**Kick-off: cargo hexacopter for regional emergency services**

The regional emergency services are tendering for a six-rotor electric drone to carry medicines, radios and lines to people whom a vehicle can't reach. We plan 120 aircraft a year. The tender scores price and performance together, so this is a middle-priced product.

It belongs to the 960 mm class, measured between opposite motors. Each rotor must give 28 N at full power, within 2,940 W for all six at 22.2 V. It carries 3 kg of cargo beside the buyer's six-cell 20 Ah battery, which weighs 2.5 kg, measures 200 x 90 x 65 mm and mates with an XT90 plug. Empty, without battery, it may weigh 4.5 kg.

With full cargo it must hover for 15 minutes on 80% of the battery. If one rotor fails, it must still land under control with its load. It must also take a loaded touchdown at 1 m/s without damage.

The buyer's cargo carriers clamp on two round 10 mm rails, 155 mm apart, 150 mm to either side of the aircraft's centre, and pass below the battery. Leave room there for a pack 180 mm wide and 200 mm high.

One person must stow it without tools, propellers fitted, battery and cargo off, in a vehicle bay 1,550 x 500 x 270 mm. It flies outdoors in dry weather, in sun and dust. It holds position by satellite, and the pilot must be able to stop all drives by radio.

We have mills, lathes, a laser, a press brake, printers, routers, forming presses and an electronics bench. Outside suppliers cover composites, castings, mouldings, stampings, springs, heat treatment and coatings.

The designer's answer:

**What each rotor has to lift**

I start from a guess of 3.5 kg empty. Adding up the pieces brings it nearer 3.8 kg, so I size everything at 3.8 + 2.5 + 3 = 9.3 kg. Loaded hover then takes 9.3 x 9.81 / 6 = 15.2 N a rotor. If one rotor fails, its opposite has to be throttled back for balance, and four carry 22.8 N each. The required 28 N covers that.

Six arms at 60° put neighbouring motors 480 mm apart. A 16-inch propeller, 406 mm across, leaves 74 mm between discs. A 14-inch one would need about 14% more induced power for the same lift, and endurance is a target.

I choose direct drive with a 4114 outrunner of 380 rpm/V. A gearbox would only add mass and wear. Hover needs an estimated 0.32 N m against 0.4 rated, and full power needs 0.58, the motor's peak. At 0.025 N m/A those ratings are 16 and 23 A, inside a 40 A speed controller. The lower of the motor's two 4 x 9 x 4 ball bearings carries the thrust.

The arms are bought carbon tube, 25 x 23. Full thrust acts 376 mm outside the fixed arm's outer clamp, which gives 28 x 376 x 12.5 / 5,438 = 24 MPa, far below the tube's 600. Stiffness decides: the motor rises about 1.3 mm, and a 20 x 18 tube would double that. Upright spring pins set each motor's angle, so clamping friction needn't.

**Getting six arms into a 500 mm bay**

Spread, the outer motors stand 831 mm apart across the aircraft, so arms must fold. Folding them down like an umbrella would hang the motors 438 mm below their pivots, too deep for the bay. I leave two opposite arms fixed and swing the other four sideways toward them.

A 60° fold would lay the tubes parallel, but with pivots at radius 42 the motors would end 42 mm apart, and they are 46 across. At 55° they end 78 mm apart and clear.

Each folding arm has a printed PA12 socket on a 6 mm post and, 53 mm further out, a milled 6061 collar between two hub plates 30 mm apart. Thrust pushes the collar up with 28 x 438 / 53 = 231 N, and the plates take that directly. A milled stop block joins the plates between pivot and collar.

The lock must fix the swing. An M5 screw in an ordinary 5.5 mm hole would let the motor wander 0.5 x 438 / 56 = 4 mm. I give the screw a plain 5.96 mm shank that fits a 6 mm slot in the top plate and a 6 mm reamed well in the collar. The play falls to 0.08 mm, or 0.6 at the motor. A disc spring under the knob keeps about 320 N of clamp when surfaces bed in. The knob needs no tool.

The hub plates are 2.5 mm 7075 sheet, laser-cut. Carbon here and in the motor plates would save some 200 g, but the mass limit has room, and aluminium takes countersinks and the milled lock slots well. The motor plates are 2 mm of the same alloy, on milled 6061 clamps. At 720 a year I mill these from bar and spend nothing on casting tools.

**Legs, battery and cargo**

Fixed legs would leave the aircraft 525 mm tall, so both legs fold outward by 70°. They lean 18° when down, with the skids 390 mm apart.

Feet 26 mm across would let the tees touch the ground after 2.5 mm, and a 1 m/s touchdown would then put an estimated 1.95 kN on each leg. Mine are 45 mm across and leave 12 mm, so the carbon skids can flex as springs. Each end has 3 x 70,000 x 1,331 / 183³ = 46 N/mm. The ends flex 7.6 mm, and the load falls to 9.3 x (1² / 0.0076 + 2 x 9.81) / 2, or about 700 N a leg, weight included. That puts 350 x 183 x 8 / 1,331 = 385 MPa in the skids. At the leg socket's mouth the lever is 75 mm, so bending puts 700 x 75 x 12.5 / 5,438 = 121 MPa in the leg tube. Compression adds 9. Both tubes bear 600.

About the pivot the same load makes 68 N m. A hand-tightened friction joint won't hold that, so a sprung steel cross pin drops into a notch in the bracket. It sits 16 mm from the pivot and takes 4.25 kN on 34 mm², or 125 MPa. Bracket and leg socket are 7075, which leaves room for a harder landing. Two fingers pull the pin back by its buttons.

Two carbon rails, 10 mm across and 380 long, hang in rubber grommets at the required 155 mm. A bent 1.5 mm 5052 tray hangs from them with its bed raised between, close under the hub. At touchdown the battery pulls on it with 2.5 x 150 = 375 N, and the 84 mm of sheet between the strap slots see 188 x 31.5 x 6 / (84 x 1.5²) = 188 MPa, against at least 160. The strips outside the slots end free and hardly help. Sheet of 2 mm would see 106. Three windows to save mass would put 350 in the bed's middle, so it has none. The battery slides in lengthwise to a lip, and two straps draw it up on rubber strips. Its strapped underside is 260 mm above the floor, and cargo has about 204 mm between the leg sockets at that height.

Saddles, tees and root sockets are printed in PA12, because slits, tie tunnels and bosses then cost no tooling. Nylon creeps, so their screws have broad washers. An M3 one has 7 mm and is held to about 330 N, or 11 MPa. A pin or bolt through the tube places each one.

**Current, signals and the canopy**

The battery feeds a distribution board on the top plate through two 8 AWG leads. Six fused 30 A branches run along the arms to the controllers. There is no main fuse, since one blowing in flight would drop the aircraft. The flight controller reads the total current. It lets it pass the plug's 90 A for 2 s at most, then holds it there: 21.6 N on each of six rotors, still 1.4 times the loaded weight.

Folding would work the solder joints of the arm wires, so I tie them to posts behind their plugs and leave free loops of about 110 mm. The flight controller floats on four silicone balls. At 0.6 N/mm each, its 55 g rides at 33 Hz, below the rotors' estimated 71 Hz in light hover. The satellite receiver and compass stand on a mast, 137 mm above the deck and away from the heavy currents.

For 120 canopies a year an injection tool is hard to justify. I vacuum-form 1.5 mm ASA with 3° of draft. Four flutes leave finger room round the lock knobs.

**Building and servicing it**

Posts, blocks, leg brackets and rails go on the bottom plate first. Arms are completed on the bench with motor, controller and harness, laid in, and closed under the top plate. Locks, legs, electronics and tray follow, then the canopy over the mast. Propellers go on last, after the motors' sense of turning is checked.

To open the canopy, one takes off the mast head by its one screw, then two nuts, and unplugs the radio antenna's lead once the canopy is a little way up. That screw passes a hole in one wall of the mast, so the compass returns to the same heading.

**Against the memo**

- Class and voltage: met, at 960 mm and 22.2 V. Power: not shown, since an estimated 6 x 490 = 2,940 W leaves no margin. The 28 N a rotor is to be tested and its watts measured; if they are over, motor or propeller must change. All six together can give it for only 2 s, and the buyer has to be asked whether that is enough.
- Cargo of 3 kg: met by calculation, with hover at 80% of rated torque.
- Empty mass: met at an estimated 3.8 kg, to be weighed.
- Endurance: I estimate 54 A loaded, so 16 Ah lasts 17.8 minutes. To be tested.
- One rotor out: the lift is there, for the length of a landing. Control is to be tested.
- Touchdown at 1 m/s: missed, by the battery tray. The legs hold by calculation, at 700 N each. A bracket's two inner M3 screws each see 700 x 89 / (2 x 20) = 1.6 kN. With 26 mm feet it would be 4.3 kN, about all that a strong one bears. How far these screws bend the 2.5 mm bottom plate has yet to be worked out before release. The cargo puts 3 x 150 / 4 x 104 x 5 / 290 = 202 MPa in the rails, of 600. The hinge screws see 4,100 / (2 x 28) = 73 MPa in shear, and bending on top, so they are hardened steel; stainless ones could bend. The battery tray sees 188 MPa against 160 and can take a slight permanent set. Before release it needs 2 mm sheet, for some 33 g more, which the model doesn't have yet. A loaded drop at 1 m/s must then leave no damage.
- Battery, rails and cargo room: met, with rails reaching 190 mm either side for clamps at 150, and 204 mm of width and 260 of height for a pack of 180 x 200.
- Stowing: met, at 1,366 x 450 x 236 mm with propellers along the arms and the battery leads tucked in.
- Dry weather, sun and dust: not shown yet. Long sun on the printed nylon is to be tested, and so is dust, since only bearing shields protect the motors. This isn't a rain aircraft.
- Holding position: to be tested. The mast head's steel screw sits close under the compass and has to be calibrated out.
- Radio stop: met by the disarm switch; pulling the battery plug isolates everything.
- Volume: the processes suit 120 a year, but their machine hours have still to be added up. Price: not costed, which must be done before the tender.

Two more points stay open. The XT90 is usually rated at 45 A continuous, so at 54 A it runs warm, a fifth over its rating, and we must ask the buyer for a bigger plug on the battery. Overheated, it could cut the supply in flight, so a thermistor sits on the plug's back, under its boot, and makes the flight controller land in good time, also when the current is held at 90 A. Its thin lead follows the battery leads to the distribution board. Before release, a full-length run at 54 A and a bench run at 90 A have to set the sensor's limit, and the first must show whether that shortens the flight. And each lock screw comes right out before its arm folds. An O-ring then parks it in its slot, but for a moment it can be dropped. It needs a retaining cord, which isn't drawn yet.

design.py (build123d, millimetres) builds the pieces and their assembly, and ends with product, the parts list, where each made piece names the folder of its shop programs. Its other words: bodies: what moves as one, the first standing still; joins: how the copies of a body hold; joints: a tree, each at 0 in the pose drawn; after: joints that move first; holds_by: the pair that keeps a setting, or hand, or load; lifted: off the floor for this move; stops: copies that meet at the end of a range; springs: their two ends; cables: drawn only; order: each copy with the way it comes from, and how far; show: about six seconds of the product at work; comes_out: pulls right out; slack: loose by nature, but captive; bends: pressed aside as the other moves; carries: the load of its use; yearly: how many are made in a year; spec: the ratings, loads, sizes and flows of such a product; drives: what moves each axis; tools: tool points with their payload; balances: it walks, flies, swims or balances. Part 1 of 3:

FILE: design.py
"""Hexacopter of 960 mm: two fixed and four folding carbon arms, six direct-drive rotors, two folding T-legs."""
import functools
import math

from build123d import *


# ---- Layout. Arm 1 points to +x; the others follow anticlockwise.
ARMS = (1, 2, 3, 4, 5, 6)
FIXED, FOLDING = (1, 4), (2, 3, 5, 6)
ARM_STEP, ARM_Z, MOTOR_R = 60, 356, 480
TUBE_D, TUBE_WALL, TUBE_ROOT, TUBE_TIP = 25, 1, 52, 446
TUBE_NOTCH = 12  # in the top of the tube's tip: the cut edge lies back under the mount, and is 2.6 from the phase sleeve where it is bare
PIN_D, PIN_L, PIN_WALL, ROOT_PIN_R = 2.5, 28, 0.4, 60  # upright spring pins clock and place all that grips an arm tube
BLADE_ANGLE = {1: 44, 2: 141, 3: -2, 4: 71, 5: 156, 6: 20}
SPIN = {n: -1 if n % 2 else 1 for n in ARMS}  # 1 is anticlockwise from above

# ---- Threads: pitch and clearance hole
PITCH = {2.5: 0.45, 3: 0.5, 5: 0.8}
CLEAR = {2.5: 2.9, 3: 3.4}
SINK_D, SINK_H = 6.72, 1.86  # ISO 10642 M3 head
STUD_NECK = (2.3, 1.1)  # relief of an M3 stud
LEAD_IN = 0.5  # chamfer at the mouth of a bore
CAPTIVE_WASHER, FLANGE = {2.5: (6, 0.5), 3: (7, 0.5)}, {2.5: (6.5, 0.6), 3: (8, 0.8)}  # under the heads and nuts that bear on nylon
FLANGE_NUT = {2.5: (5, 3), 3: (5.5, 3.7)}  # across the flats, and height
WASHER = (3, 7, 0.8)  # 1 mm of rubber, squeezed under each canopy nut

# ---- Hub
HUB_GAP, BOTTOM_T, TOP_T, PLATE_T = 30, 2.5, 2.5, 2
FLOOR_Z, ROOF_Z = ARM_Z - HUB_GAP / 2, ARM_Z + HUB_GAP / 2
BELLY_Z, DECK_Z = FLOOR_Z - BOTTOM_T, ROOF_Z + TOP_T
PLATE_QUARTER = [(107, 20), (80, 66), (54, 91), (40, 102), (27, 102), (21, 97)]
DECK_QUARTER = [PLATE_QUARTER[0], (100, 33), (86, 33), *PLATE_QUARTER[1:]]  # cut back under a folded arm's harness
PLATE_CORNER, CENTRE_HOLE_D, WINDOW_CORNER = 4, 40, 4
SIDE_WINDOW, KEY_HOLE = [(43, 26), (63, 26), (64, 49), (53, 68), (42, 50)], 8  # ways for a key to the socket bolts and board screws
END_WINDOW = [(6, 60), (17, 87), (-17, 87), (-6, 60)]
ARM_WINDOW, ARM_WINDOW_R = (26, 16), (39, 80)  # under the fixed arms
SPACER_D, SPACER_THREAD = 6, 8
CLAMP_R, CLAMP_W, CLAMP_T, CLAMP_BOLT_Y, CLAMP_GAP = (ROOT_PIN_R, 100), 40, 8, 16, 0.6

# ---- Arm folds
PIVOT_R, FOLD = 42, 55
STOP_FOLDED = 72  # stop post, along the tube from the pivot
BLOCK_X, BLOCK_Y, BLOCK_T, BLOCK_NOSE, BLOCK_SCREW_X, BLOCK_EYE = (7, 45), 18.5, 6, 10, (11, 41), (24, 18)  # stop block, from the pivot
BLOCK_GAP = 0.4  # overtravel: the lock screw's shank sets a spread arm, and the block only brings it near
BLOCK_FACE, FOLD_OVER = TUBE_D / 2 + BLOCK_GAP, math.degrees(math.atan(BLOCK_GAP / BLOCK_X[1]))
SOCKET_END, SOCKET_W, SOCKET_H, SOCKET_NOSE, SOCKET_BOLT, PIVOT_HOLE = 32, 30, 29.7, 7, (25, 18.5), 6.2
SOCKET_EAR = (10, 15, 15)
FOLD_PAD, FOLD_PAD_Y, FOLD_PAD_SEAT = (8, 2.2), 5.5, (8.6, 1.6)  # a folded arm's collar rides up on it
COLLAR_R, COLLAR_T, COLLAR_PLAY, COLLAR_LUG, COLLAR_EAR = 95, 12, 0.2, 24, 21
LOCK_Y, PINCH_Y, SLIT, EAR_H = 19.5, 17, 1.5, 14
KNOB_D, KNOB_H = 12, 9
LOCK_D, LOCK_THREAD, LOCK_RELIEF = 5, 7.5, (3.8, 2)
LOCK_WELL, LOCK_PLAY = (6, 12), 0.04  # reamed; the shank enters it before the thread takes
LOCK_SLOT, LOCK_SLOT_EDGE = 6.8, 0.3  # in the top plate: close along the swing, long toward the pivot
DISC, DISC_FREE, DISC_FITTED = (6.2, 12, 0.5), 0.85, 0.6  # disc spring under the knob, 320 N as fitted
LOCK_RING, LOCK_RING_Z, LOCK_GROOVE = (3.5, 1.5), 8, (3.6, 2)  # O-ring on the shank, squeezed 20% in the well
LOCK_Z, LOCK_SHANK = DECK_Z + DISC_FITTED, DISC_FITTED + TOP_T + LOCK_WELL[1] - LOCK_RELIEF[1]
LOCK_L, LOCK_TAPPED = LOCK_SHANK + LOCK_RELIEF[1] + LOCK_THREAD, LOCK_WELL[1] + LOCK_THREAD + 2 * PITCH[LOCK_D]

# ---- Motor mount, about the motor's axis; z = 0 is the tube's axis
RIDGE_FROM, RIDGE_TO, RIDGE_HALF, RIDGE_BEVEL = -68, -30, 14, 6.5
CHANNEL_X, CHANNEL_W, CHANNEL_EDGE = -38, 10, 1  # lets the phase leads down early, clear of the rotor
MOTOR_TIE_X, MOTOR_TIE_Y, MOTOR_TIE_HOLE = -24.5, 5, 3.2
SPLIT, FRAME_T, CAP_T, FRAME_CORNER = 0.3, 5, 6, 2.5
FRAME_TOP = SPLIT + FRAME_T
BOSS_X, BOSS_Y, BOSS_D, BOSS_BLEND = (-61, -37), 16.5, 6, 2.2
VENT_X, VENT_Y, VENT_L, VENT_W, VENT_SILL = -49, 9.5, 16, 4.5, 4.5
FRAME_HALF = [(-29, BOSS_Y), (-25, 21), (-14, 21), (12, 27), (18, 27), (29, 22), (32, 15), (27, 8)]
FRAME_WINDOW = [(-17, TUBE_D / 2), (-12, 17), (14, 22.5), (19, 12), (23, 6)]
PLATE_SCREWS = [(-22, 16.5), (-22, -16.5), (24, 18), (24, -18)]
MOTOR_PLATE_HOLE, PLATE_SLOT_W, PLATE_SLOTS = 10, 4, [((21, -8), (21, 8)), ((-8, 15.5), (11, 19)), ((-8, -15.5), (11, -19))]

# ---- Motor 4114 and propeller 16 x 5.5
MOTOR_Z = FRAME_TOP + PLATE_T
MOTOR_D, MOTOR_H, MOTOR_PCD, SHAFT_D = 46, 32.7, 25, 4
STATOR_D, STATOR_Z, STATOR_H, TEETH, POLES, AIR_GAP = 41, 9, 14, 24, 22, 0.4
FLUX_RING_T = 1.2  # wall of the steel ring behind the magnets
BEARING, BEARING_Z, STEM_D = (4, 9, 4), (2, 20), 13  # 684
RING_Z, SPOKES, GLAND_R, GLAND_Z = (7.5, 24.5), 5, 18.5, 2
SEAM, RING_SEAM_Z = (0.6, 0.3), 10  # width and depth of a seam
PROP_HUB_D, PROP_HUB_H, PROP_SCREWS = 22, 4.5, 12
PROP_CAP_D, PROP_CAP_T, PROP_CAP_BORE = 21, 3, 4.2
BLADE = [  # radius, leading edge y and z, trailing edge y and z, thickness
    (3, 10, 2.2, -10, 2.2, 3.4), (12, 10.3, 2.6, -9.8, 1.8, 3.4), (22, 11, 6, -10, 0.5, 3.2), (35, 12, 11, -14.5, 0.3, 3.2),
    (50, 13, 13.5, -19.5, 0.5, 3.1), (70, 14.5, 13, -23, 1.1, 3), (92, 15, 11, -23, 1.8, 2.8), (120, 14.5, 8.5, -19.5, 2.2, 2.4),
    (145, 13.5, 6.9, -15.5, 2.4, 2.1), (168, 12, 6, -11.5, 2.9, 1.7), (186, 10, 5.8, -8.5, 3.6, 1.4), (197, 6.5, 6.3, -6.5, 4.8, 1.1),
    (203, 0.5, 6.5, -5.5, 5.8, 0.8)]

# ---- Saddle, speed controller and harness
SADDLE_R, SADDLE_L, SADDLE_D, SADDLE_TOP, SEAT_W = 352, 44, 30, 17, 24
SADDLE_BOLT, SADDLE_BOSS_D, SADDLE_BOSS_H, SADDLE_RIB, NUT_ROOM_D, HEAD_ROOM_D = (15, 17.5), 7, 6, 1, 8.6, 6.6
TIE_W, TIE_T, TIE_HEAD, ESC_TIE_X, TUNNEL_Z, TUNNEL = 2.5, 0.8, (4, 4.5, 3.5), 18, 14.4, (3.4, 1.6)
ESC_H, SLEEVE_T, ESC_BOARD, ESC_BOARD_Z, ESC_SINK = 9.5, 0.5, (40, 21, 1.6), 4.4, (24, 19, 2)
ESC_ROWS = [(-30, 21, 7.5), (-21, SEAT_W, ESC_H), (20, SEAT_W, ESC_H), (26, 12, 7.5)]  # x, width, height
CAN_D, CAN_X, CAN_Y, CAN_Z = 12, (-54, -31), 5.5, 5.2
WRAP_D, WRAP_WALL, WRAP_L, WRAP_TURNS, WRAP_BAND = 8.6, 0.6, 154, 7, 16
WRAP_Z = (TUBE_D + WRAP_D) / 2
WRAP_R, TIES_R, LEAD_TIE_R = 125, (131, 210, 283), 408
SPLICE_ROWS = [(WRAP_R + WRAP_L, 0), (285, 0), (300, -4), (304, -4)]  # radius, and offset beside the capacitor
GUARD_L, GUARD, GUARD_PITCH = 16, (9.2, 4), 2.6  # flat sleeve where the harness leaves the deck
GUARD_FIXED, GUARD_FOLDING, GUARD_ASIDE = 102, 98, 5.5  # where it starts along each kind of arm
GUARD_Z = DECK_Z + 0.8 + GUARD[1] / 2 - ARM_Z
PHASE_D, PHASE_PITCH, BLUE_H = 2.5, 2.6, 3.8
PHASE_Z = RIDGE_HALF + BLUE_H / 2
BULLET_D, BULLET_L, BULLET_PITCH, BULLET_R, BULLET_Z, BULLET_TILT = 5, 20, 4.9, 391, 19, 11
UPPER_LEAD_RISE = 1.5  # the upper bullet's lead still rides on the other two at the tie
BLUE_FROM, BLUE_DIVE, BLUE_BEND, BLUE_TAIL = 434, MOTOR_R + CHANNEL_X, 8, 3
BLUE_TURN = math.degrees(math.acos(1 - (PHASE_Z - MOTOR_Z - GLAND_Z) / (2 * BLUE_BEND)))

# ---- Legs, in a frame with the pivot at its origin and the leg along -z
LEG_L, LEG_LEAN, SKID_X = 315, 18, 194.9
SKID_D, SKID_L, FOOT_D, FOOT_L, FOOT_END, FOOT_BORE = 16, 442, 45, 28, 4, 15.6  # the feet hold the tees 12 off the ground, so the skids can flex as springs
FOOT_HUB_D, FOOT_TREAD = 20, ((6, 18), (8, 16))  # the tread's root and rim, from the closed end
SKID_Z = FOOT_D / 2
LEG_FOLD, LEG_OVER = 70, 2  # from notch to notch, and on past each notch to its heel
LEG_X, LEG_Z = SKID_X - LEG_L * math.sin(math.radians(LEG_LEAN)), SKID_Z + LEG_L * math.cos(math.radians(LEG_LEAN))
BRACKET_X, BRACKET_W, BRACKET_T, BRACKET_BOLT_X = (81, 106), 42, 4, (86, CLAMP_R[1])
BLADE_T, BLADE_R, HEEL_IN, HEEL_OUT, HEEL_RAMP = 10, 18.5, (9, 12), (7, 9), 4.5
BLADE_WAIST, BLADE_BLEND = (-11, 8), 7  # its inner side stands 4 clear of the rail
FORK_D, FORK_FLATS, FORK_R, FORK_SLOT, FORK_FLOOR, FORK_SHOULDER = 30, 20, 10, 10.2, BLADE_R + 1, 27
LEG_SEAT, FORK_L, FORK_BORE, LEG_BOLT_Z = 41, 72, 25.1, 58
LEG_PIVOT_D, LEG_PIVOT_PLAY, LEG_PIVOT_HEAD, LEG_PIVOT_STUD = 6, 0.04, (10, 4.5), (5, 9.5)  # ISO 7379 shoulder screw
LEG_FACE_D, LEG_FACE_Y = 10, 14.5  # spot faces of the leg bolt
LATCH_D, LATCH_R, LATCH_TRAVEL, LATCH_STUD = 6, 16, 6, 6
LATCH_SLOT, LATCH_CORNER, LATCH_FLATS, LATCH_PLAY = 5, 1.6, 4.94, 2  # with this end play a cocked pin can't wedge its buttons on the fork
NOTCH_LAND, NOTCH_FLARE = 16.3, 20  # beyond this radius a notch opens toward its heel, so the sprung pin draws the leg back into line
LATCH_SLOT_Z = (LATCH_D / 2 + 0.5 - LATCH_R, -LATCH_D / 2 - LATCH_R - LATCH_TRAVEL)
BUTTON_D, BUTTON_H, BUTTON_STEM, BUTTON_RIM, BUTTON_THREAD = 11, 12, 7, 2.5, LATCH_STUD + 1
SPRING_D, SPRING_WIRE, SPRING_FREE, SPRING_COILS, SPRING_SEAT, SPRING_BORE = 6, 0.6, 25, 9, 38, 6.5
SPRING_L, LATCH_HALF = SPRING_SEAT - LATCH_R - LATCH_D / 2, FORK_FLATS / 2 + LATCH_PLAY
TEE_H, TEE_D, TEE_L, TEE_SLEEVE_D, TEE_SEAT, TEE_WEB = 32, 31, 60, 21, 9, 4.5
TEE_BOLT_Z, TEE_WEB_BOLT, TEE_FACE_D, TEE_FACE_X = 23, (21, 15), 9, 15
SKID_PIN_L = 20  # spring pin across the tee and the skid

# ---- Rails and battery tray
RAIL_D, RAIL_L, RAIL_X, RAIL_DROP = 10, 380, 77.5, 13.5  # 155 rail spacing of payload mounts
TRAY_T, TRAY_BEND, TRAY_H, TRAY_WALL_X, TRAY_SPAN, TRAY_CORNER = 1.5, 1.6, 20, 62, (174, 74), 3
RAIL_Z, TRAY_Z = BELLY_Z - RAIL_DROP, BELLY_Z - 2 * RAIL_DROP - TRAY_T
HANGER_W, HANGER_T, HANGER_BORE, HANGER_SCREW_X, HANGER_THREAD, HANGER_Y, TRAY_HANGER_Y = 19, 6, 14, 6, 6.3, 46, 30
GROMMET_D, GROMMET_LIP, GROMMET_BORE = 15.8, 1.5, 9.5
TRAY_BED = (108, 150)  # without windows, which would weaken it against the battery's pull at touchdown
TRAY_LIP_Y, TRAY_LIP = 100, (40, 14)  # a 200 x 90 x 65 battery slides in along y between the rails, up to this lip
STRAP_Y, STRAP_W, STRAP_T, STRAP_SLOT_X, STRAP_SLOT = 54, 20, 1.5, 46, (24, 4)
GRIP, GRIP_X = (20, 136, 1.5), 30  # rubber strips that the straps press the battery on
GRIP_Z = TRAY_Z + TRAY_H - TRAY_T - GRIP[2]

# ---- Canopy and mast
CANOPY_R, CANOPY_TOP, CANOPY_FLAT, CANOPY_CROWN, CANOPY_SHOULDER = 115, 441, 68, 4, 19
CANOPY_WALL, CANOPY_DRAFT, NOSE_DROP, NOSE_FROM = 1.5, 3, 6.5, 102
FLUTE_X, FLUTE_Y, FLUTE_R, FLUTE_EDGE, NOSE_Y = 31, 94, 18.5, 4, 101
ARCH_H, ARCH_ANGLES, SIDE_ARCH_W = 7, (19, 61), 16
POSTS, POST_D, POST_STUD, NUT_D, NUT_H = [(35, 36), (-35, -36)], 6, 13, 7, 10
POST_L = CANOPY_TOP - CANOPY_WALL - DECK_Z
MAST_X, MAST_D, MAST_TOP, MAST_HOLE, MAST_BORE = -79, 8, 508, 9, 8.2
MAST_FOOT_D, MAST_FOOT_T, MAST_FOOT_H, MAST_SOCKET_D, MAST_SEAT, MAST_SCREW_Y = 26, 5, 24, 12, 5, 9.5
HEAD_D, HEAD_T, HEAD_H, HEAD_SOCKET_D, HEAD_FLARE, HEAD_RIM, HEAD_SCREW_Z = 26, 3, 15, 15, 3, 1.5, 4
KEY_D, KEY_TIP = 3.1, 2.8  # the head screw passes this hole in one wall of the mast and bears on the other
GPS_D, GPS_H, GPS_RIM, GPS_SEAT_D, GPS_LAMP_D, GPS_LAMP_Y = 60, 14, (4, 8), 40, 4, 9
STRIP_ANGLE, STRIP_SPAN, STRIP_Z, STRIP_T, STRIP_GLUE = -57, 4.6, (392, 416), 1.2, 0.15
COAX_HOLE, COAX_Z = 4, 386  # the antenna's lead goes in above the arch that a folding harness sweeps

# ---- Deck, under the canopy
BOARD_D, BOARD_T, BOARD_LIFT, STACK = 92, 2, 6, (31, 17)
BOARD_Z = DECK_Z + BOARD_LIFT
BOARD_TOP = BOARD_Z + BOARD_T
XT30, XT30_R, XT30_L, XT30_PLUG_L = (10.2, 5.2), 33, 13, 9
XT30_PIN_R, XT30_PITCH, XT30_HOLE = 31, 5, 1.9  # XT30PW pins
BATTERY_PADS, LEAD_HOLE, FC_PORT = [(5.5, -39), (-5.5, -39)], 4.2, (0, 39)  # plus and minus
STANDOFF_L, STANDOFF_FLATS = 20, 5.5
DAMPER_AT, DAMPER_D, DAMPER_H, DAMPER_WALL, DAMPER_NECK, DAMPER_LIP = (27, 26), 15, 10, 0.8, 6.5, (8, 1.5)
FC_PLATE, FC_PLATE_CORNER, FC_PLATE_HOLE = (70, 66), 8, 20
FC_BASE_Z = BOARD_TOP + STANDOFF_L
FC_PLATE_Z = FC_BASE_Z + PLATE_T + DAMPER_H
POWER_D, SIGNAL_D = 2.8, 2.4  # an arm's 16 AWG wires and its signal lead
HITCH_R, HITCH_ASIDE, HITCH_L, HITCH_GROOVE, HITCH_TIE_Z = 72, 4.5, 30, (5, 3), 25  # harness post of a folding arm, behind its plug
FC, PAD, FC_PORT_PITCH, FC_PORT_X, FC_PLUG = (44, 84, 13), (36, 40, 1.5), 12, 10, 2
FC_Z = FC_PLATE_Z + PLATE_T + PAD[2]
RECEIVER, RECEIVER_Y, RECEIVER_PORT_X = (36, 18, 11), -68, 13
LEAD_D, BOOT_L, HOOD_L, XT90, BOOT_AT, BOOT_LEAN = 6, 56, 12, (10, 21, 14), (-4, -120, 208), 28
LEAD_X, LEAD_Y = 3.2, -105  # where both battery leads drop through the canopy's nose
SENSOR, SENSOR_X, SENSOR_LEAD_D = (2, 4), 3, 1.2  # thermistor on the battery plug's back, beside the leads
ANCHOR_W, ANCHOR_Y, ANCHOR_H, ANCHOR_BOLT_Y = 16, (1.5, 27.5), 8, (14.5, 23.5)  # from the leads
ANCHOR_TUNNEL_Y, ANCHOR_TUNNEL, ANCHOR_TIE, LEAD_SQUEEZE = 8, (1.8, 4.4), (3.6, 1.1), 0.3

LOW, HIGH = (Align.CENTER, Align.CENTER, Align.MIN), (Align.CENTER, Align.CENTER, Align.MAX)
FLIP = Rot(180, 0, 0)


# ---------------------------------------------------------------- geometry helpers
def polar(r, angle):
    return r * math.cos(math.radians(angle)), r * math.sin(math.radians(angle))


def corners(x, y):
    return [(x, y), (-x, y), (-x, -y), (x, -y)]


def both_sides(half):
    """An outline from its half above the x axis."""
    return [(x, -y) for x, y in half] + half[::-1]


def four_quarters(quarter):
    upper = quarter + [(-x, y) for x, y in quarter[::-1]]
    return upper + [(-x, -y) for x, y in upper]


def turned(profile):
    """The half section (radius, z) of a round piece."""
    with BuildSketch(Plane.XZ) as section:
        with BuildLine():
            Polyline(*profile, close=True)
        make_face()
    return section.sketch


def seam(r, z):
    """The section of a fine groove round a body of radius r."""
    width, depth = SEAM
    return turned([(r - depth, z - width / 2), (r + 1, z - width / 2), (r + 1, z + width / 2), (r - depth, z + width / 2)])


def tap_drill_depth(d, thread):
    return thread + 2 * PITCH[d]


def blind_thread(d, thread):
    """What a blind tapped hole takes away, from z = 0 down."""
    r, deep = (d - PITCH[d]) / 2, tap_drill_depth(d, thread)
    with BuildPart() as hole:
        revolve(turned([(0, 0), (d / 2, 0), (d / 2, -thread), (r, -thread), (r, -deep), (0, -deep - 0.6 * r)]), Axis.Z)
    return hole.part


def lead_in(d):
    """What the chamfer at a bore's mouth takes away, from z = 0 down."""
    with BuildPart() as cone:
        Cone(d / 2, d / 2 + LEAD_IN, LEAD_IN, align=HIGH)
    return cone.part


def arm(n):
    """Arm n's frame: x outward along the tube, from the hub's centre."""
    return Pos(0, 0, ARM_Z) * Rot(0, 0, ARM_STEP * (n - 1))


def lock_side(n):
    """The side of folding arm n that faces the y axis."""
    return 1 if n in (2, 5) else -1


def spot(place, x=0, y=0, z=0):
    return [round(v, 3) for v in (place * Pos(x, y, z)).position]


def way(place, x, y, z):
    return [round(v, 4) for v in (place * Pos(x, y, z)).position - place.position]


def pivot(n):
    return arm(n) * Pos(PIVOT_R, 0, 0)


def stop_block(n):
    """At the pivot, with y toward the lock's side."""
    return pivot(n) * Rot(90 - 90 * lock_side(n), 0, 0)


def guard(n):
    return arm(n) * (Pos(GUARD_FIXED, 0, GUARD_Z) if n in FIXED else Pos(GUARD_FOLDING, -GUARD_ASIDE * lock_side(n), GUARD_Z))


def hitch(n):
    """The foot of folding arm n's harness post."""
    return arm(n) * Pos(HITCH_R, -HITCH_ASIDE * lock_side(n), DECK_Z - ARM_Z)


def motor(n):
    return arm(n) * Pos(MOTOR_R, 0, MOTOR_Z)


def rotor(n):
    return Pos(motor(n).position) * Rot(0, 0, BLADE_ANGLE[n])


def esc(n):
    return arm(n) * Pos(SADDLE_R, 0, SADDLE_TOP)


def side(s):
    """The right (1) or left (2) half of the hub."""
    return Rot(0, 0, 180 * (s - 1))


def leg(s):
    return side(s) * Pos(LEG_X, 0, LEG_Z) * Rot(0, -LEG_LEAN, 0)


STOP_Y = (TUBE_D + SPACER_D) / 2
SPACERS = [spot(place)[:2] for n in FOLDING for place in (pivot(n), pivot(n) * Rot(0, 0, -lock_side(n) * FOLD) * Pos(STOP_FOLDED, -lock_side(n) * STOP_Y))]
HUB_SCREWS = [tuple(p) for p in SPACERS + [spot(stop_block(n), x, BLOCK_Y)[:2] for n in FOLDING for x in BLOCK_SCREW_X]]
MOUNT_PIN_R = MOTOR_R + VENT_X
FOLD_PADS = [spot(pivot(n) * Rot(0, 0, -lock_side(n) * FOLD), COLLAR_R - PIVOT_R, -lock_side(n) * FOLD_PAD_Y)[:2] for n in FOLDING]
LOCKS = [spot(arm(n), COLLAR_R, lock_side(n) * LOCK_Y)[:2] for n in FOLDING]
HITCHES = [tuple(spot(hitch(n))[:2]) for n in FOLDING]
BUNDLE_X = -math.sqrt((POST_D + POWER_D) ** 2 - POWER_D ** 2) / 2
BUNDLE = {-1: (BUNDLE_X, -POWER_D / 2), 1: (BUNDLE_X, POWER_D / 2), 0: (BUNDLE_X - math.sqrt((SIGNAL_D + POWER_D) ** 2 - POWER_D ** 2) / 2, 0)}  # plus, minus and signal, on their post
CLAMP_BOLTS = [p for r in CLAMP_R for p in corners(r, CLAMP_BOLT_Y)]
BRACKET_BOLTS = corners(BRACKET_BOLT_X[0], CLAMP_BOLT_Y)
HANGER_SCREWS = [p for dx in (-HANGER_SCREW_X, HANGER_SCREW_X) for p in corners(RAIL_X + dx, HANGER_Y)]
TRAY_SCREWS = [p for dx in (-HANGER_SCREW_X, HANGER_SCREW_X) for p in corners(RAIL_X + dx, TRAY_HANGER_Y)]
MAST_SCREWS = [(MAST_X, MAST_SCREW_Y), (MAST_X, -MAST_SCREW_Y)]
ANCHOR_BOLTS = [(0, LEAD_Y + y) for y in ANCHOR_BOLT_Y]
MOTOR_SCREWS = [polar(MOTOR_PCD / 2, a) for a in (45, 135, 225, 315)]
MOUNT_SCREWS = [(x, y) for x in BOSS_X for y in (BOSS_Y, -BOSS_Y)]
CAP_SCREWS = [(PROP_SCREWS / 2, 0), (-PROP_SCREWS / 2, 0)]


# ---------------------------------------------------------------- hub
def hub_outline(quarter):
    with BuildSketch() as outline:
        with BuildLine():
            Polyline(*four_quarters(quarter), close=True)
        make_face()
        fillet(outline.vertices(), PLATE_CORNER)
        Circle(CENTRE_HOLE_D / 2, mode=Mode.SUBTRACT)
        with BuildSketch(mode=Mode.SUBTRACT) as windows:
            Polygon(*SIDE_WINDOW, align=None)
            fillet(windows.vertices(), WINDOW_CORNER)
            with Locations((ARM_WINDOW_R[0], 0)):
                RectangleRounded(*ARM_WINDOW, WINDOW_CORNER)
            mirror(about=Plane.YZ)
            mirror(about=Plane.XZ)
    return outline.sketch


def end_window():
    with BuildSketch() as window:
        Polygon(*END_WINDOW, align=None)
        fillet(window.vertices(), WINDOW_CORNER)
    return window.sketch


def make_bottom_plate():
    with BuildPart() as plate:
        with BuildSketch():
            add(hub_outline(PLATE_QUARTER))
            with PolarLocations(0, 2):
                add(end_window(), mode=Mode.SUBTRACT)
            with PolarLocations(ARM_WINDOW_R[1], 2):
                RectangleRounded(*ARM_WINDOW, WINDOW_CORNER, mode=Mode.SUBTRACT)
        extrude(amount=BOTTOM_T)
        with Locations(*HUB_SCREWS, *CLAMP_BOLTS, *BRACKET_BOLTS):
            Hole(CLEAR[3] / 2)
        with Locations(*[(x, y, BOTTOM_T) for x, y in HANGER_SCREWS]):
            CounterSinkHole(CLEAR[3] / 2, SINK_D / 2, counter_sink_angle=90)
        with Locations(*corners(*STACK)):
            Hole(KEY_HOLE / 2)
        with Locations(*[(x, y, BOTTOM_T) for x, y in FOLD_PADS]):
            Cylinder(FOLD_PAD_SEAT[0] / 2, FOLD_PAD_SEAT[1], align=HIGH, mode=Mode.SUBTRACT)
    return plate.part


def lock_slots():
    """The middle of each lock screw's slot on the top plate's face, with x away from its pivot."""
    return [Pos(x, y, TOP_T) * Rot(0, 0, ARM_STEP * (n - 1) + lock_side(n) * math.degrees(math.atan2(LOCK_Y, COLLAR_R - PIVOT_R))) for n, (x, y) in zip(FOLDING, LOCKS)]


def make_top_plate():
    with BuildPart() as plate:
        with BuildSketch():
            add(hub_outline(DECK_QUARTER))
            add(end_window(), mode=Mode.SUBTRACT)
            with Locations((ARM_WINDOW_R[1], 0)):
                RectangleRounded(*ARM_WINDOW, WINDOW_CORNER, mode=Mode.SUBTRACT)
        extrude(amount=TOP_T)
        with Locations(*HUB_SCREWS, *CLAMP_BOLTS, *corners(*STACK)):
            Hole(CLEAR[3] / 2)
        with Locations(*[Pos(x, y) * FLIP for x, y in POSTS + MAST_SCREWS + HITCHES + ANCHOR_BOLTS]):
            CounterSinkHole(CLEAR[3] / 2, SINK_D / 2, counter_sink_angle=90)
        with BuildSketch(*map(Plane, lock_slots())):
            SlotOverall(LOCK_SLOT, LOCK_WELL[0])
        extrude(amount=-TOP_T, mode=Mode.SUBTRACT)
        chamfer([e for e in plate.edges(Select.LAST) if e.bounding_box().size.Z < 0.01], LOCK_SLOT_EDGE)
    return plate.part


def make_spacer():
    """Tapped M3 at both ends; it serves as a folding arm's pivot, or as its stop when folded."""
    with BuildPart() as post:
        Cylinder(SPACER_D / 2, HUB_GAP, align=LOW)
        chamfer(post.edges().filter_by(GeomType.CIRCLE), 0.3)
        with Locations(Pos(0, 0, HUB_GAP), FLIP):
            add(blind_thread(3, SPACER_THREAD), mode=Mode.SUBTRACT)
    return post.part


def make_stop_block():
    """Stops an arm just past its lock, and joins both plates as a shear web between the arm's pivot and its collar."""
    (start, end), back = BLOCK_X, BLOCK_Y + BLOCK_T / 2
    with BuildPart() as block:
        with Locations((end, back)):
            Box(end - start, BLOCK_T, HUB_GAP, align=(Align.MAX, Align.MAX, Align.CENTER))
            Box(BLOCK_NOSE, back - BLOCK_FACE, HUB_GAP, align=(Align.MAX, Align.MAX, Align.CENTER))
        with Locations(Plane.XZ * Pos(BLOCK_EYE[0], 0)):
            Hole(BLOCK_EYE[1] / 2, 2 * back)
        with Locations(*[Pos(x, BLOCK_Y) * turn * Pos(0, 0, HUB_GAP / 2) for x in BLOCK_SCREW_X for turn in (Rot(), FLIP)]):
            add(blind_thread(3, SPACER_THREAD), mode=Mode.SUBTRACT)
    return block.part


def make_fold_pad():
    with BuildPart() as pad:
        Cylinder(FOLD_PAD[0] / 2, FOLD_PAD[1], align=LOW)
        fillet(pad.edges().sort_by(Axis.Z)[-1], 0.6)
    return pad.part


def make_root_clamp():
    """Half of a fixed arm's clamp; the tube's axis is x."""
    with BuildPart() as clamp:
        with BuildSketch(Plane.YZ):
            with Locations((0, CLAMP_GAP / 2)):
                Rectangle(CLAMP_W, (HUB_GAP - CLAMP_GAP) / 2, align=(Align.CENTER, Align.MIN))
            Circle(TUBE_D / 2, mode=Mode.SUBTRACT)
        extrude(amount=CLAMP_T / 2, both=True)
        with Locations((0, CLAMP_BOLT_Y), (0, -CLAMP_BOLT_Y)):
            Hole(CLEAR[3] / 2)
        Hole(PIN_D / 2)
    return clamp.part


def make_root_socket():
    """Grips a folding arm's root and swings on the post at its origin."""
    seat, (bolt_x, bolt_y) = TUBE_ROOT - PIVOT_R, SOCKET_BOLT
    with BuildPart() as socket:
        with BuildSketch():
            Polygon(*both_sides([(0, SOCKET_NOSE), (seat, SOCKET_W / 2), (SOCKET_END, SOCKET_W / 2)]), align=None)
            Circle(SOCKET_NOSE)
        extrude(amount=SOCKET_H / 2, both=True)
        with BuildSketch(Plane.YZ):
            RectangleRounded(SOCKET_W, SOCKET_H, 8)
        extrude(amount=SOCKET_END, both=True, mode=Mode.INTERSECT)
        with BuildSketch():
            with Locations((bolt_x, bolt_y - 3)):
                RectangleRounded(SOCKET_EAR[0], SOCKET_EAR[1], 3)
        extrude(amount=SOCKET_EAR[2] / 2, both=True)
        with Locations(*[Pos(*SOCKET_BOLT) * turn * Pos(0, 0, SOCKET_EAR[2] / 2) for turn in (Rot(), FLIP)]):
            Cylinder(NUT_ROOM_D / 2, SOCKET_H, align=LOW, mode=Mode.SUBTRACT)
        with BuildSketch(Plane.YZ.offset(seat)):
            Circle(TUBE_D / 2)
            Rectangle(SOCKET_W, SLIT, align=(Align.MIN, Align.CENTER))
        extrude(amount=SOCKET_END, mode=Mode.SUBTRACT)
        with Locations(Plane.YZ.offset(SOCKET_END)):
            add(lead_in(TUBE_D), mode=Mode.SUBTRACT)
        Hole(PIVOT_HOLE / 2)
        with Locations((ROOT_PIN_R - PIVOT_R, 0)):
            Hole(PIN_D / 2)
        with Locations(SOCKET_BOLT):
            Hole(CLEAR[3] / 2)
    return socket.part


def collar_outline():
    neck, ear = TUBE_D / 2 + 1.2, EAR_H / 2
    half = lambda top: [(-COLLAR_EAR, ear), (-neck, ear), (-neck, top - 3), (-neck + 3, top), (COLLAR_LUG, top)]
    with BuildSketch() as outline:
        Polygon(*[(y, -z) for y, z in half(HUB_GAP / 2 - COLLAR_PLAY)], *half(HUB_GAP / 2)[::-1], align=None)
        fillet([v for v in outline.vertices() if abs(abs(v.Y) - ear) < 0.01 and v.X > -COLLAR_EAR + 1], 2.2)
        fillet([v for v in outline.vertices() if v.X in (-COLLAR_EAR, COLLAR_LUG)], 1)
        Circle(TUBE_D / 2, mode=Mode.SUBTRACT)
    return outline.sketch


def make_lock_collar():
    """Slides between the plates; the lock screw draws its lug up against the top plate."""
    with BuildPart() as collar:
        with BuildSketch(Plane.YZ):
            add(collar_outline())
            Rectangle(COLLAR_EAR + 1, SLIT, align=(Align.MAX, Align.CENTER), mode=Mode.SUBTRACT)
        extrude(amount=COLLAR_T / 2, both=True)
        with Locations(Plane.YZ.offset(COLLAR_T / 2), Plane.YZ.reverse().offset(COLLAR_T / 2)):
            add(lead_in(TUBE_D), mode=Mode.SUBTRACT)
        with Locations((0, LOCK_Y, HUB_GAP / 2)):
            add(blind_thread(LOCK_D, LOCK_TAPPED), mode=Mode.SUBTRACT)
            Cylinder(LOCK_WELL[0] / 2, LOCK_WELL[1], align=HIGH, mode=Mode.SUBTRACT)
            add(lead_in(LOCK_WELL[0]), mode=Mode.SUBTRACT)
        Hole(PIN_D / 2)
        with Locations((0, -PINCH_Y)):
            Hole(3 / 2)
            Cylinder(CLEAR[3] / 2, HUB_GAP, align=LOW, mode=Mode.SUBTRACT)
            with Locations((0, 0, EAR_H / 2)):
                Cylinder(3, HUB_GAP, align=LOW, mode=Mode.SUBTRACT)
    return collar.part


def make_lock_screw():
    """Its plain shank dowels the collar to the top plate, and its knob presses on a disc spring, which keeps the clamp when the faces bed in."""
    r, shank, crest, relief = KNOB_D / 2, (LOCK_WELL[0] - LOCK_PLAY) / 2, LOCK_D / 2, LOCK_RELIEF[0] / 2
    start, (groove_d, groove_w) = LOCK_THREAD - LOCK_L, LOCK_GROOVE
    with BuildPart() as screw:
        revolve(turned([(0, KNOB_H), (r - 0.8, KNOB_H), (r, KNOB_H - 0.8), (r, 0.5), (r - 0.5, 0), (shank, 0), (shank, LEAD_IN - LOCK_SHANK), (shank - LEAD_IN, -LOCK_SHANK),
                        (relief, -LOCK_SHANK), (relief, start), (crest, start), (crest, LEAD_IN - LOCK_L), (crest - LEAD_IN, -LOCK_L), (0, -LOCK_L)]), Axis.Z)
        with BuildSketch(Plane.XZ):
            with Locations((groove_d / 2, -LOCK_RING_Z)):
                Rectangle(shank, groove_w, align=(Align.MIN, Align.CENTER))
        revolve(axis=Axis.Z, mode=Mode.SUBTRACT)
    return screw.part


def make_lock_spring():
    """At its free height; the knob presses it down by 0.25."""
    inside, outside, thick = DISC[0] / 2, DISC[1] / 2, DISC[2]
    with BuildPart() as disc:
        revolve(turned([(outside, 0), (outside, thick), (inside, DISC_FREE), (inside, DISC_FREE - thick)]), Axis.Z)
    return disc.part


def make_lock_ring():
    """Brakes the screw in the well and keeps the disc spring on it. With the arm folded, it snaps under the top plate and parks the screw there."""
    bore, cord = LOCK_RING
    with BuildPart() as o_ring:
        Torus((bore + cord) / 2, cord / 2)
    return o_ring.part


# ---------------------------------------------------------------- arms
def tube(d, length, cross_holes=(), hole=CLEAR[3]):
    """Carbon tube along z; each cross hole is (z, turn about the tube)."""
    with BuildPart() as stock:
        with BuildSketch():
            Circle(d / 2)
            Circle(d / 2 - TUBE_WALL, mode=Mode.SUBTRACT)
        extrude(amount=length)
        for z, turn in cross_holes:
            with Locations(Pos(0, 0, z) * Rot(0, 0, turn) * Rot(0, 90, 0)):
                Hole(hole / 2)
    return stock.part


def make_arm_tube():
    """Its four pin holes lie in one plane, which sets the motor upright; the notch, toward -x, lies under the phase leads."""
    length = TUBE_TIP - TUBE_ROOT
    with BuildPart() as stock:
        add(tube(TUBE_D, length, [(r - TUBE_ROOT, 0) for r in (ROOT_PIN_R, COLLAR_R, SADDLE_R, MOUNT_PIN_R)], PIN_D))
        with Locations(Plane.YZ * Pos(0, length)):
            Cylinder(TUBE_NOTCH / 2, TUBE_D, align=HIGH, mode=Mode.SUBTRACT)
    return stock.part


def make_spring_pin(length):
    """Coiled spring pin, as it sits in its hole."""
    r, end = PIN_D / 2, length / 2
    with BuildPart() as pin:
        revolve(turned([(r - PIN_WALL, -end), (r - 0.1, -end), (r, 0.4 - end), (r, end - 0.4), (r - 0.1, end), (r - PIN_WALL, end)]), Axis.Z)
    return pin.part


def clamp_flange(frame):
    """Plan of a mount's clamp with its four bosses, and the motor frame if it has one."""
    with BuildSketch() as plan:
        Polygon(*both_sides([(RIDGE_FROM, RIDGE_HALF), (RIDGE_TO, RIDGE_HALF)]), align=None)
        with Locations(*[(x, 0) for x in BOSS_X]):
            SlotCenterToCenter(2 * BOSS_Y, BOSS_D, rotation=90)
        if frame:
            Polygon(*both_sides([(BOSS_X[1], FRAME_HALF[0][1]), *FRAME_HALF]), align=None)
            fillet([v for v in plan.vertices() if v.X > RIDGE_TO], FRAME_CORNER)
        fillet([v for v in plan.vertices() if abs(abs(v.Y) - RIDGE_HALF) < 0.01 and RIDGE_FROM + 1 < v.X < RIDGE_TO - 1], BOSS_BLEND)
    return plan.sketch


def frame_window():
    with BuildSketch() as window:
        Polygon(*both_sides([(RIDGE_TO, TUBE_D / 2), *FRAME_WINDOW]), align=None)
        fillet(window.vertices(), FRAME_CORNER)
    return window.sketch


def clamp_half(frame, thickness):
    flat = RIDGE_HALF - RIDGE_BEVEL
    with BuildPart() as half:
        with BuildSketch(Plane.XY.offset(SPLIT)):
            add(clamp_flange(frame))
        extrude(amount=thickness)
        with BuildSketch(Plane.YZ.offset(RIDGE_FROM)):
            Polygon((RIDGE_HALF, SPLIT), (RIDGE_HALF, flat), (flat, RIDGE_HALF), (-flat, RIDGE_HALF), (-RIDGE_HALF, flat), (-RIDGE_HALF, SPLIT), align=None)
        extrude(amount=RIDGE_TO - RIDGE_FROM)
        with BuildSketch(Plane.YZ.offset(RIDGE_FROM)):
            Circle(TUBE_D / 2)
        extrude(amount=RIDGE_TO - RIDGE_FROM + FRAME_CORNER + 1, mode=Mode.SUBTRACT)
        with BuildSketch():
            with Locations((VENT_X, VENT_Y), (VENT_X, -VENT_Y)):
                SlotOverall(VENT_L, VENT_W)
        extrude(amount=RIDGE_HALF, mode=Mode.SUBTRACT)
        with Locations(*[(VENT_X, s * (VENT_Y + RIDGE_HALF / 2), VENT_SILL) for s in (1, -1)]):
            Box(VENT_L, RIDGE_HALF, RIDGE_HALF, align=LOW, mode=Mode.SUBTRACT)
        with Locations((VENT_X, 0)):
            Hole(PIN_D / 2)
    return half.part


def lead_channel():
    with BuildSketch() as channel:
        with Locations((CHANNEL_X, 0)):
            RectangleRounded(2 * (RIDGE_TO - CHANNEL_X), CHANNEL_W, BOSS_BLEND, align=(Align.MIN, Align.CENTER))
    return channel.sketch


@functools.cache
def make_motor_mount():
    """Upper clamp half, in one with the frame that carries the motor plate."""
    with BuildPart() as mount:
        add(clamp_half(True, FRAME_T))
        extrude(frame_window(), amount=FRAME_TOP, dir=(0, 0, 1), mode=Mode.SUBTRACT)
        extrude(lead_channel(), amount=RIDGE_HALF, mode=Mode.SUBTRACT)
        fillet([e for e in mount.edges().group_by(Axis.Z)[-1] if CHANNEL_X - 0.01 < e.center().X < RIDGE_TO - 0.01 and abs(e.center().Y) < CHANNEL_W / 2 + 0.01], CHANNEL_EDGE)
        with Locations(*MOUNT_SCREWS):
            Hole(CLEAR[2.5] / 2)
        with Locations(*PLATE_SCREWS):
            Hole(2.5 / 2)
    return mount.part


@functools.cache
def make_mount_cap():
    with BuildPart() as cap:
        add(clamp_half(False, CAP_T))
        with Locations(*MOUNT_SCREWS):
            Hole(2.5 / 2)
    return cap.part


def make_motor_plate():
    with BuildPart() as plate:
        with BuildSketch() as plan:
            Polygon(*both_sides(FRAME_HALF), align=None)
            fillet(plan.vertices(), FRAME_CORNER)
            for a, b in PLATE_SLOTS:
                SlotCenterPoint((Vector(a) + Vector(b)) / 2, b, PLATE_SLOT_W, mode=Mode.SUBTRACT)
            Circle(MOTOR_PLATE_HOLE / 2, mode=Mode.SUBTRACT)
        extrude(amount=PLATE_T)
        with Locations(*MOTOR_SCREWS):
            Hole(CLEAR[3] / 2)
        with Locations(*PLATE_SCREWS):
            Hole(CLEAR[2.5] / 2)
        with Locations((MOTOR_TIE_X, MOTOR_TIE_Y), (MOTOR_TIE_X, -MOTOR_TIE_Y)):
            Hole(MOTOR_TIE_HOLE / 2)
    return plate.part


def saddle_half(seat):
    with BuildPart() as half:
        with BuildSketch(Plane.YZ):
            Circle(SADDLE_D / 2)
            if seat:
                Polygon((SADDLE_D / 2, 0), (SEAT_W / 2, SADDLE_TOP), (-SEAT_W / 2, SADDLE_TOP), (-SADDLE_D / 2, 0), align=None)
        extrude(amount=SADDLE_L / 2, both=True)
        with BuildSketch():
            with GridLocations(2 * SADDLE_BOLT[0], 0, 2, 1):
                SlotCenterToCenter(2 * SADDLE_BOLT[1], SADDLE_BOSS_D, rotation=90)
        extrude(amount=SADDLE_BOSS_H)
        with GridLocations(2 * SADDLE_BOLT[0], 0, 2, 1):
            Cylinder(SADDLE_D / 2 + SADDLE_RIB, SADDLE_BOSS_D - 2 * SADDLE_RIB, rotation=(0, 90, 0))
        split(bisect_by=Plane.XY.offset(SPLIT))
        Cylinder(TUBE_D / 2, SADDLE_L, rotation=(0, 90, 0), mode=Mode.SUBTRACT)
        with Locations(*corners(*SADDLE_BOLT)):
            Hole(CLEAR[2.5] / 2)
        Hole(PIN_D / 2)
        with Locations(*[(x, y, SADDLE_BOSS_H) for x, y in corners(*SADDLE_BOLT)]):
            Cylinder((HEAD_ROOM_D if seat else NUT_ROOM_D) / 2, SADDLE_D, align=LOW, mode=Mode.SUBTRACT)
        if seat:
            with Locations((ESC_TIE_X, 0, TUNNEL_Z), (-ESC_TIE_X, 0, TUNNEL_Z)):
                Box(TUNNEL[0], SADDLE_D, TUNNEL[1], mode=Mode.SUBTRACT)
    return half.part


def make_saddle():
    """Seat of the speed controller, with two tunnels for its ties."""
    return saddle_half(True)


def make_saddle_strap():
    return saddle_half(False)


def make_propeller_cap():
    with BuildPart() as cap:
        Cylinder(PROP_CAP_D / 2, PROP_CAP_T, align=LOW)
        chamfer(cap.edges().sort_by(Axis.Z)[-1], 0.4)
        Hole(PROP_CAP_BORE / 2)
        with Locations(*[(x, y, PROP_CAP_T) for x, y in CAP_SCREWS]):
            CounterSinkHole(CLEAR[3] / 2, SINK_D / 2, counter_sink_angle=90)
    return cap.part


# ---------------------------------------------------------------- motor and propeller (bought)
def make_motor_base():
    top, seat = BEARING_Z[1] + BEARING[2], BEARING[1] / 2
    with BuildPart() as base:
        with BuildSketch():
            Circle(16)
            with PolarLocations(0, 2, 45, 180):
                SlotOverall(MOTOR_D - 3, 9)
        extrude(amount=5)
        revolve(turned([(0, 5), (STEM_D / 2 + 1, 5), (STEM_D / 2 + 1, STATOR_Z), (STEM_D / 2, STATOR_Z), (STEM_D / 2, top), (0, top)]), Axis.Z)
        with Locations((-GLAND_R, 0, GLAND_Z)):
            Box(4, 8, 4, align=(Align.MIN, Align.CENTER, Align.CENTER))
        low = BEARING_Z[0] + BEARING[2]
        revolve(turned([(0, 0), (seat, 0), (seat, low), (seat - 0.6, low), (seat - 0.6, BEARING_Z[1]), (seat, BEARING_Z[1]), (seat, top), (0, top)]), Axis.Z, mode=Mode.SUBTRACT)
        with Locations(*MOTOR_SCREWS):
            Hole(3 / 2)
    return base.part


def make_motor_stator():
    r = STATOR_D / 2
    with BuildPart() as stator:
        with BuildSketch(Plane.XY.offset(STATOR_Z)):
            Circle(12.5)
            with PolarLocations(0, TEETH):
                Polygon(*both_sides([(12, 0.8), (r - 0.9, 0.8), (r - 0.9, 2.1), (r - 0.1, 2.1)]), align=None)
            Circle(STEM_D / 2, mode=Mode.SUBTRACT)
        extrude(amount=STATOR_H)
    return stator.part


def make_motor_winding():
    middle = STATOR_Z + STATOR_H / 2
    with BuildPart() as coil:
        for r, width, height in ((13, 3, 17.4), (19.4, 4.6, 19)):
            with BuildSketch(Plane.YZ.offset(r)) as turn:
                with Locations((0, middle)):
                    Rectangle(width, height)
                chamfer(turn.vertices(), width / 3.2)
        loft()
        with Locations((0, 0, middle)):
            Box(STATOR_D, 1.6, STATOR_H, mode=Mode.SUBTRACT)
    with BuildPart() as winding:
        revolve(turned([(12.6, 7.6), (14, 7.6), (14, 8.6), (12.6, 8.6)]), Axis.Z)
        with PolarLocations(0, TEETH):
            add(coil.part)
    return winding.part


def make_motor_magnets():
    """Steel flux ring with its magnets."""
    r, back = STATOR_D / 2 + AIR_GAP, MOTOR_D / 2 - FLUX_RING_T
    with BuildPart() as ring:
        revolve(turned([(back, RING_Z[0]), (MOTOR_D / 2, RING_Z[0]), (MOTOR_D / 2, RING_Z[1]), (back, RING_Z[1])]), Axis.Z)
        revolve(seam(MOTOR_D / 2, RING_SEAM_Z), Axis.Z, mode=Mode.SUBTRACT)
        with BuildSketch(Plane.XY.offset(STATOR_Z)):
            with PolarLocations(r, POLES):
                Rectangle(back - r + 0.1, 5, align=(Align.MIN, Align.CENTER))
        extrude(amount=STATOR_H)
    return ring.part

def make_motor_bell():
    r, rim, top = MOTOR_D / 2, RING_Z[1], BEARING_Z[1] + BEARING[2]
    with BuildPart() as bell:
        revolve(turned([(SHAFT_D / 2, top), (2.8, top), (2.8, 26), (9.5, 26), (11, 30), (19, 29), (r - 1.2, 26.5), (r - 1.2, rim), (r, rim), (r, 27.5),
                        (20, 31), (PROP_HUB_D / 2, MOTOR_H), (SHAFT_D / 2, MOTOR_H)]), Axis.Z)
        with BuildSketch(Plane.XY.offset(rim + 1.2)) as windows:
            with PolarLocations(0, SPOKES):
                Polygon(*both_sides([(11.5, 4.5), (26, 15)]), align=None)
            fillet(windows.vertices(), 2)
        extrude(amount=MOTOR_H, mode=Mode.SUBTRACT)
        with Locations(*CAP_SCREWS):
            Hole(3 / 2)
    return bell.part


def make_motor_shaft():
    r, groove, top = SHAFT_D / 2, BEARING_Z[0], MOTOR_H + PROP_HUB_H + PROP_CAP_T
    with BuildPart() as shaft:
        revolve(turned([(0, 0.4), (r, 0.4), (r, groove - 0.65), (1.6, groove - 0.65), (1.6, groove), (r, groove), (r, top - 0.4), (r - 0.4, top), (0, top)]), Axis.Z)
    return shaft.part


def ring(inside, outside, height):
    with BuildPart() as part:
        Cylinder(outside / 2, height, align=LOW)
        Hole(inside / 2)
    return part.part


def make_motor_circlip():
    with BuildPart() as clip:
        add(ring(3.2, 7, 0.6))
        Box(4, 2.7, 2, align=(Align.MIN, Align.CENTER, Align.CENTER), mode=Mode.SUBTRACT)
    return clip.part


def aerofoil(r, lead_y, lead_z, trail_y, trail_z, thick, hand):
    lead, trail = Vector(r, hand * lead_y, lead_z), Vector(r, hand * trail_y, trail_z)
    camber = 0.035 * (trail - lead).length * (r > PROP_HUB_D)
    shape = [(0.04, 0.27), (0.14, 0.44), (0.32, 0.5), (0.55, 0.42), (0.8, 0.25), (1, 0.07)]  # along the chord, half thickness
    skin = lambda up: [lead + (trail - lead) * s + Vector(0, 0, 4 * camber * s * (1 - s) + up * max(t * thick, 0.15)) for s, t in shape]
    points = skin(1)[::-1] + [lead] + skin(-1)
    return Face(Wire([Edge.make_spline(points, parameters=[0, 2, 4, 6, 7.6, 8.8, 10, 11.2, 12.4, 14, 16, 18, 20]), Edge.make_line(points[-1], points[0])]))


def make_propeller(hand):
    """hand 1 lifts when it turns anticlockwise."""
    with BuildPart() as blade:
        loft([aerofoil(*row, hand) for row in BLADE])
    with BuildPart() as propeller:
        Cylinder(PROP_HUB_D / 2, PROP_HUB_H, align=LOW)
        with PolarLocations(0, 2):
            add(blade.part)
        Hole(SHAFT_D / 2 + 0.02)
        with Locations(*CAP_SCREWS):
            Hole(3.2 / 2)
    return propeller.part


# ---------------------------------------------------------------- speed controller and harness (bought)
def make_esc_sleeve():
    with BuildPart() as sleeve:
        for inset, mode in ((0, Mode.ADD), (SLEEVE_T, Mode.SUBTRACT)):
            for x, width, height in ESC_ROWS:
                with BuildSketch(Plane.YZ.offset(x)):
                    with Locations((0, ESC_H / 2)):
                        RectangleRounded(width - 2 * inset, height - 2 * inset, 2 - inset)
            loft(ruled=True, mode=mode)
            with Locations(Plane.YZ.offset(CAN_X[0] + 2) * Pos(CAN_Y, CAN_Z)):
                Cylinder(CAN_D / 2 + SLEEVE_T - inset, CAN_X[1] - CAN_X[0] + 2 - inset, align=LOW, mode=mode)
        with Locations((0, 0, ESC_H)):
            Box(*ESC_SINK, align=HIGH, mode=Mode.SUBTRACT)
    return sleeve.part


def make_esc_board():
    """Three half bridges above, the processor below."""
    with BuildPart() as board:
        with Locations((0, 0, ESC_BOARD_Z)):
            Box(*ESC_BOARD, align=LOW)
            Box(9, 9, ESC_BOARD_Z - SLEEVE_T, align=HIGH)
            with GridLocations(7.5, 10, 3, 2):
                Box(5, 6, ESC_H - ESC_SINK[2] - ESC_BOARD_Z, align=LOW)
    return board.part


def make_esc_heat_plate():
    with BuildPart() as plate:
        with Locations((0, 0, ESC_H)):
            Box(*ESC_SINK, align=HIGH)
    return plate.part


def make_esc_capacitor():
    with BuildPart() as can:
        with Locations(Plane.YZ.offset(CAN_X[0]) * Pos(CAN_Y, CAN_Z)):
            Cylinder(CAN_D / 2, CAN_X[1] - CAN_X[0], align=LOW)
            fillet(can.edges().filter_by(GeomType.CIRCLE), 1)
            with GridLocations(4, 0, 2, 1):
                Cylinder(0.4, -ESC_BOARD[0] / 2 - CAN_X[0], align=LOW)
    return can.part


def make_esc_tie():
    bottom = TUNNEL_Z + TIE_T / 2 - SADDLE_TOP
    with BuildPart() as tie:
        with BuildSketch(Plane.YZ):
            with Locations((0, (ESC_H + bottom) / 2)):
                RectangleRounded(SEAT_W + 0.6 + 2 * TIE_T, ESC_H - bottom + 2 * TIE_T, 1.2)
                Rectangle(SEAT_W + 0.6, ESC_H - bottom, mode=Mode.SUBTRACT)
        extrude(amount=TIE_W / 2, both=True)
    return tie.part


def tube_tie(bundle_r, bundle_z):
    """A cable tie round the arm tube and a bundle on top of it."""
    lean = math.degrees(math.asin((TUBE_D / 2 - bundle_r) / bundle_z))
    with BuildPart() as tie:
        with BuildSketch(Plane.YZ):
            for more, mode in ((TIE_T, Mode.ADD), (0, Mode.SUBTRACT)):
                (x0, y0), (x1, y1) = polar(TUBE_D / 2 + more, lean), polar(bundle_r + more, lean)
                with BuildLine():
                    ThreePointArc((-x0, y0), (0, -TUBE_D / 2 - more), (x0, y0))
                    Line((x0, y0), (x1, bundle_z + y1))
                    ThreePointArc((x1, bundle_z + y1), (0, bundle_z + bundle_r + more), (-x1, bundle_z + y1))
                    Line((-x1, bundle_z + y1), (-x0, y0))
                make_face(mode=mode)
        extrude(amount=TIE_W / 2, both=True)
        with Locations((0, 0, -TUBE_D / 2 - TIE_T / 2)):
            Box(*TIE_HEAD, align=HIGH)
    return tie.part


def make_spiral_wrap():
    r = (WRAP_D - WRAP_WALL) / 2
    with BuildPart() as wrap:
        with BuildLine() as path:
            Helix((WRAP_L - WRAP_BAND) / WRAP_TURNS, WRAP_L - WRAP_BAND, r)
        with BuildSketch(Plane.XZ):
            with Locations((r, 0)):
                Rectangle(WRAP_WALL, WRAP_BAND)
        sweep(path=path.line, is_frenet=True)
    return wrap.part


def make_splice_sleeve():
    """Over the soldered joints between the harness and the speed controller's own leads."""
    with BuildPart() as sleeve:
        for inset, mode in ((0, Mode.ADD), (WRAP_WALL, Mode.SUBTRACT)):
            for r, y in SPLICE_ROWS:
                with BuildSketch(Plane.YZ.offset(r - SPLICE_ROWS[0][0])):
                    with Locations((y, 0)):
                        Circle(WRAP_D / 2 - inset)
            loft(ruled=True, mode=mode)
    return sleeve.part


BULLETS = {k: polar(BULLET_PITCH / math.sqrt(3), 90 - 120 * k) for k in (-1, 0, 1)}  # y and z of each phase in the bundle


def make_phase_plug():
    """Three mated 3.5 mm bullets, each in its own sleeve, bundled: the middle one lies on the outer two."""
    with BuildPart() as plug:
        with BuildSketch(Plane.YZ):
            with Locations(*BULLETS.values()):
                Circle(BULLET_D / 2)
            Circle(BULLET_PITCH / 4)  # fills the crevice between the sleeves
        extrude(amount=BULLET_L / 2, both=True)
    return plug.part


def make_phase_sleeve():
    """Leads the three phases down the mount's channel and along the motor plate, 3.6 below the rotor's edge."""
    with BuildPart() as sleeve:
        with BuildLine(Plane.XZ) as path:
            run = Line((0, 0), (BLUE_DIVE - BLUE_FROM, 0))
            dive = JernArc(run @ 1, run % 1, BLUE_BEND, -BLUE_TURN)
            level = JernArc(dive @ 1, dive % 1, BLUE_BEND, BLUE_TURN)
            PolarLine(level @ 1, BLUE_TAIL, 0)
        with BuildSketch(Plane.YZ):
            SlotCenterToCenter(2 * PHASE_PITCH, BLUE_H)
            SlotCenterToCenter(2 * PHASE_PITCH, PHASE_D + 0.5, mode=Mode.SUBTRACT)
        sweep(path=path.line)
    return sleeve.part


def make_motor_tie():
    """Through the motor plate and round the phase sleeve; z = 0 is the plate's top."""
    width, top = 2 * MOTOR_TIE_Y - TIE_T, GLAND_Z + BLUE_H / 2
    with BuildPart() as tie:
        with BuildSketch(Plane.YZ):
            with Locations((0, (top - PLATE_T) / 2)):
                RectangleRounded(width + 2 * TIE_T, top + PLATE_T + 2 * TIE_T, 1.2)
                Rectangle(width, top + PLATE_T, mode=Mode.SUBTRACT)
        extrude(amount=TIE_W / 2, both=True)
        with Locations((0, 0, -PLATE_T - TIE_T / 2)):
            Box(*TIE_HEAD, align=HIGH)
    return tie.part


def make_harness_sleeve():
    """Holds an arm's three wires side by side, above the top plate's edge and under the canopy's."""
    with BuildPart() as sleeve:
        with BuildSketch(Plane.YZ):
            SlotOverall(*GUARD)
            SlotOverall(*[size - 2 * SLEEVE_T for size in GUARD], mode=Mode.SUBTRACT)
        extrude(amount=GUARD_L)
    return sleeve.part


# ---------------------------------------------------------------- legs
def blade_outline():
    """The leg bracket's blade about the pivot: a notch for each end of the swing, and a heel a little beyond it."""
    down, up, base = Rot(0, 0, LEG_LEAN), Rot(0, 0, LEG_LEAN + LEG_FOLD), BELLY_Z - BRACKET_T - LEG_Z
    at = lambda turn, x, y: tuple(spot(turn, x, y)[:2])
    rim, half = math.sqrt(BLADE_R ** 2 - HEEL_RAMP ** 2), LATCH_SLOT / 2
    ramps = at(up, HEEL_RAMP, -rim), at(down, -HEEL_RAMP, -rim)
    mouth = half + (BLADE_R - NOTCH_LAND) * math.tan(math.radians(NOTCH_FLARE))
    with BuildSketch() as outline:
        with BuildLine():
            Polyline(ramps[0], *[at(up * Rot(0, 0, LEG_OVER), x, -FORK_FLOOR) for x in HEEL_OUT], (BRACKET_X[1] - LEG_X + 4, base), (BRACKET_X[0] - LEG_X, base), BLADE_WAIST,
                     *[at(down * Rot(0, 0, -LEG_OVER), -x, -FORK_FLOOR) for x in HEEL_IN[::-1]], ramps[1])
            ThreePointArc(ramps[1], at(down, 0, -BLADE_R), ramps[0])
        make_face()
        for corner, radius in ((BLADE_WAIST, BLADE_BLEND), (ramps[0], LATCH_CORNER), (ramps[1], LATCH_CORNER)):
            fillet(outline.vertices().sort_by_distance(corner)[0], radius)
        with Locations(*[turn * Pos(0, LATCH_D / 2 - LATCH_R) for turn in (down, up)]):
            RectangleRounded(LATCH_SLOT, 2 * LATCH_D, LATCH_CORNER, align=(Align.CENTER, Align.MAX), mode=Mode.SUBTRACT)
        for turn, s in ((down, -1), (up, 1)):
            with Locations(turn):
                Polygon(*[(s * x, -r) for x, r in ((0, NOTCH_LAND), (0, BLADE_R), (mouth, BLADE_R), (half, NOTCH_LAND))][::s], align=None, mode=Mode.SUBTRACT)
    return outline.sketch


def make_leg_bracket():
    top = BELLY_Z - LEG_Z
    with BuildPart() as bracket:
        with BuildSketch(Plane.XY.offset(top)):
            with Locations((sum(BRACKET_X) / 2 - LEG_X, 0)):
                RectangleRounded(BRACKET_X[1] - BRACKET_X[0], BRACKET_W, 3)
        extrude(amount=-BRACKET_T)
        with Locations(*[(x - LEG_X, y) for x in BRACKET_BOLT_X for y in (CLAMP_BOLT_Y, -CLAMP_BOLT_Y)]):
            Hole(CLEAR[3] / 2)
        with BuildSketch(Plane.XZ):
            add(blade_outline())
        extrude(amount=BLADE_T / 2, both=True)
        with Locations(Plane.XZ):
            Hole(LEG_PIVOT_D / 2)
    return bracket.part
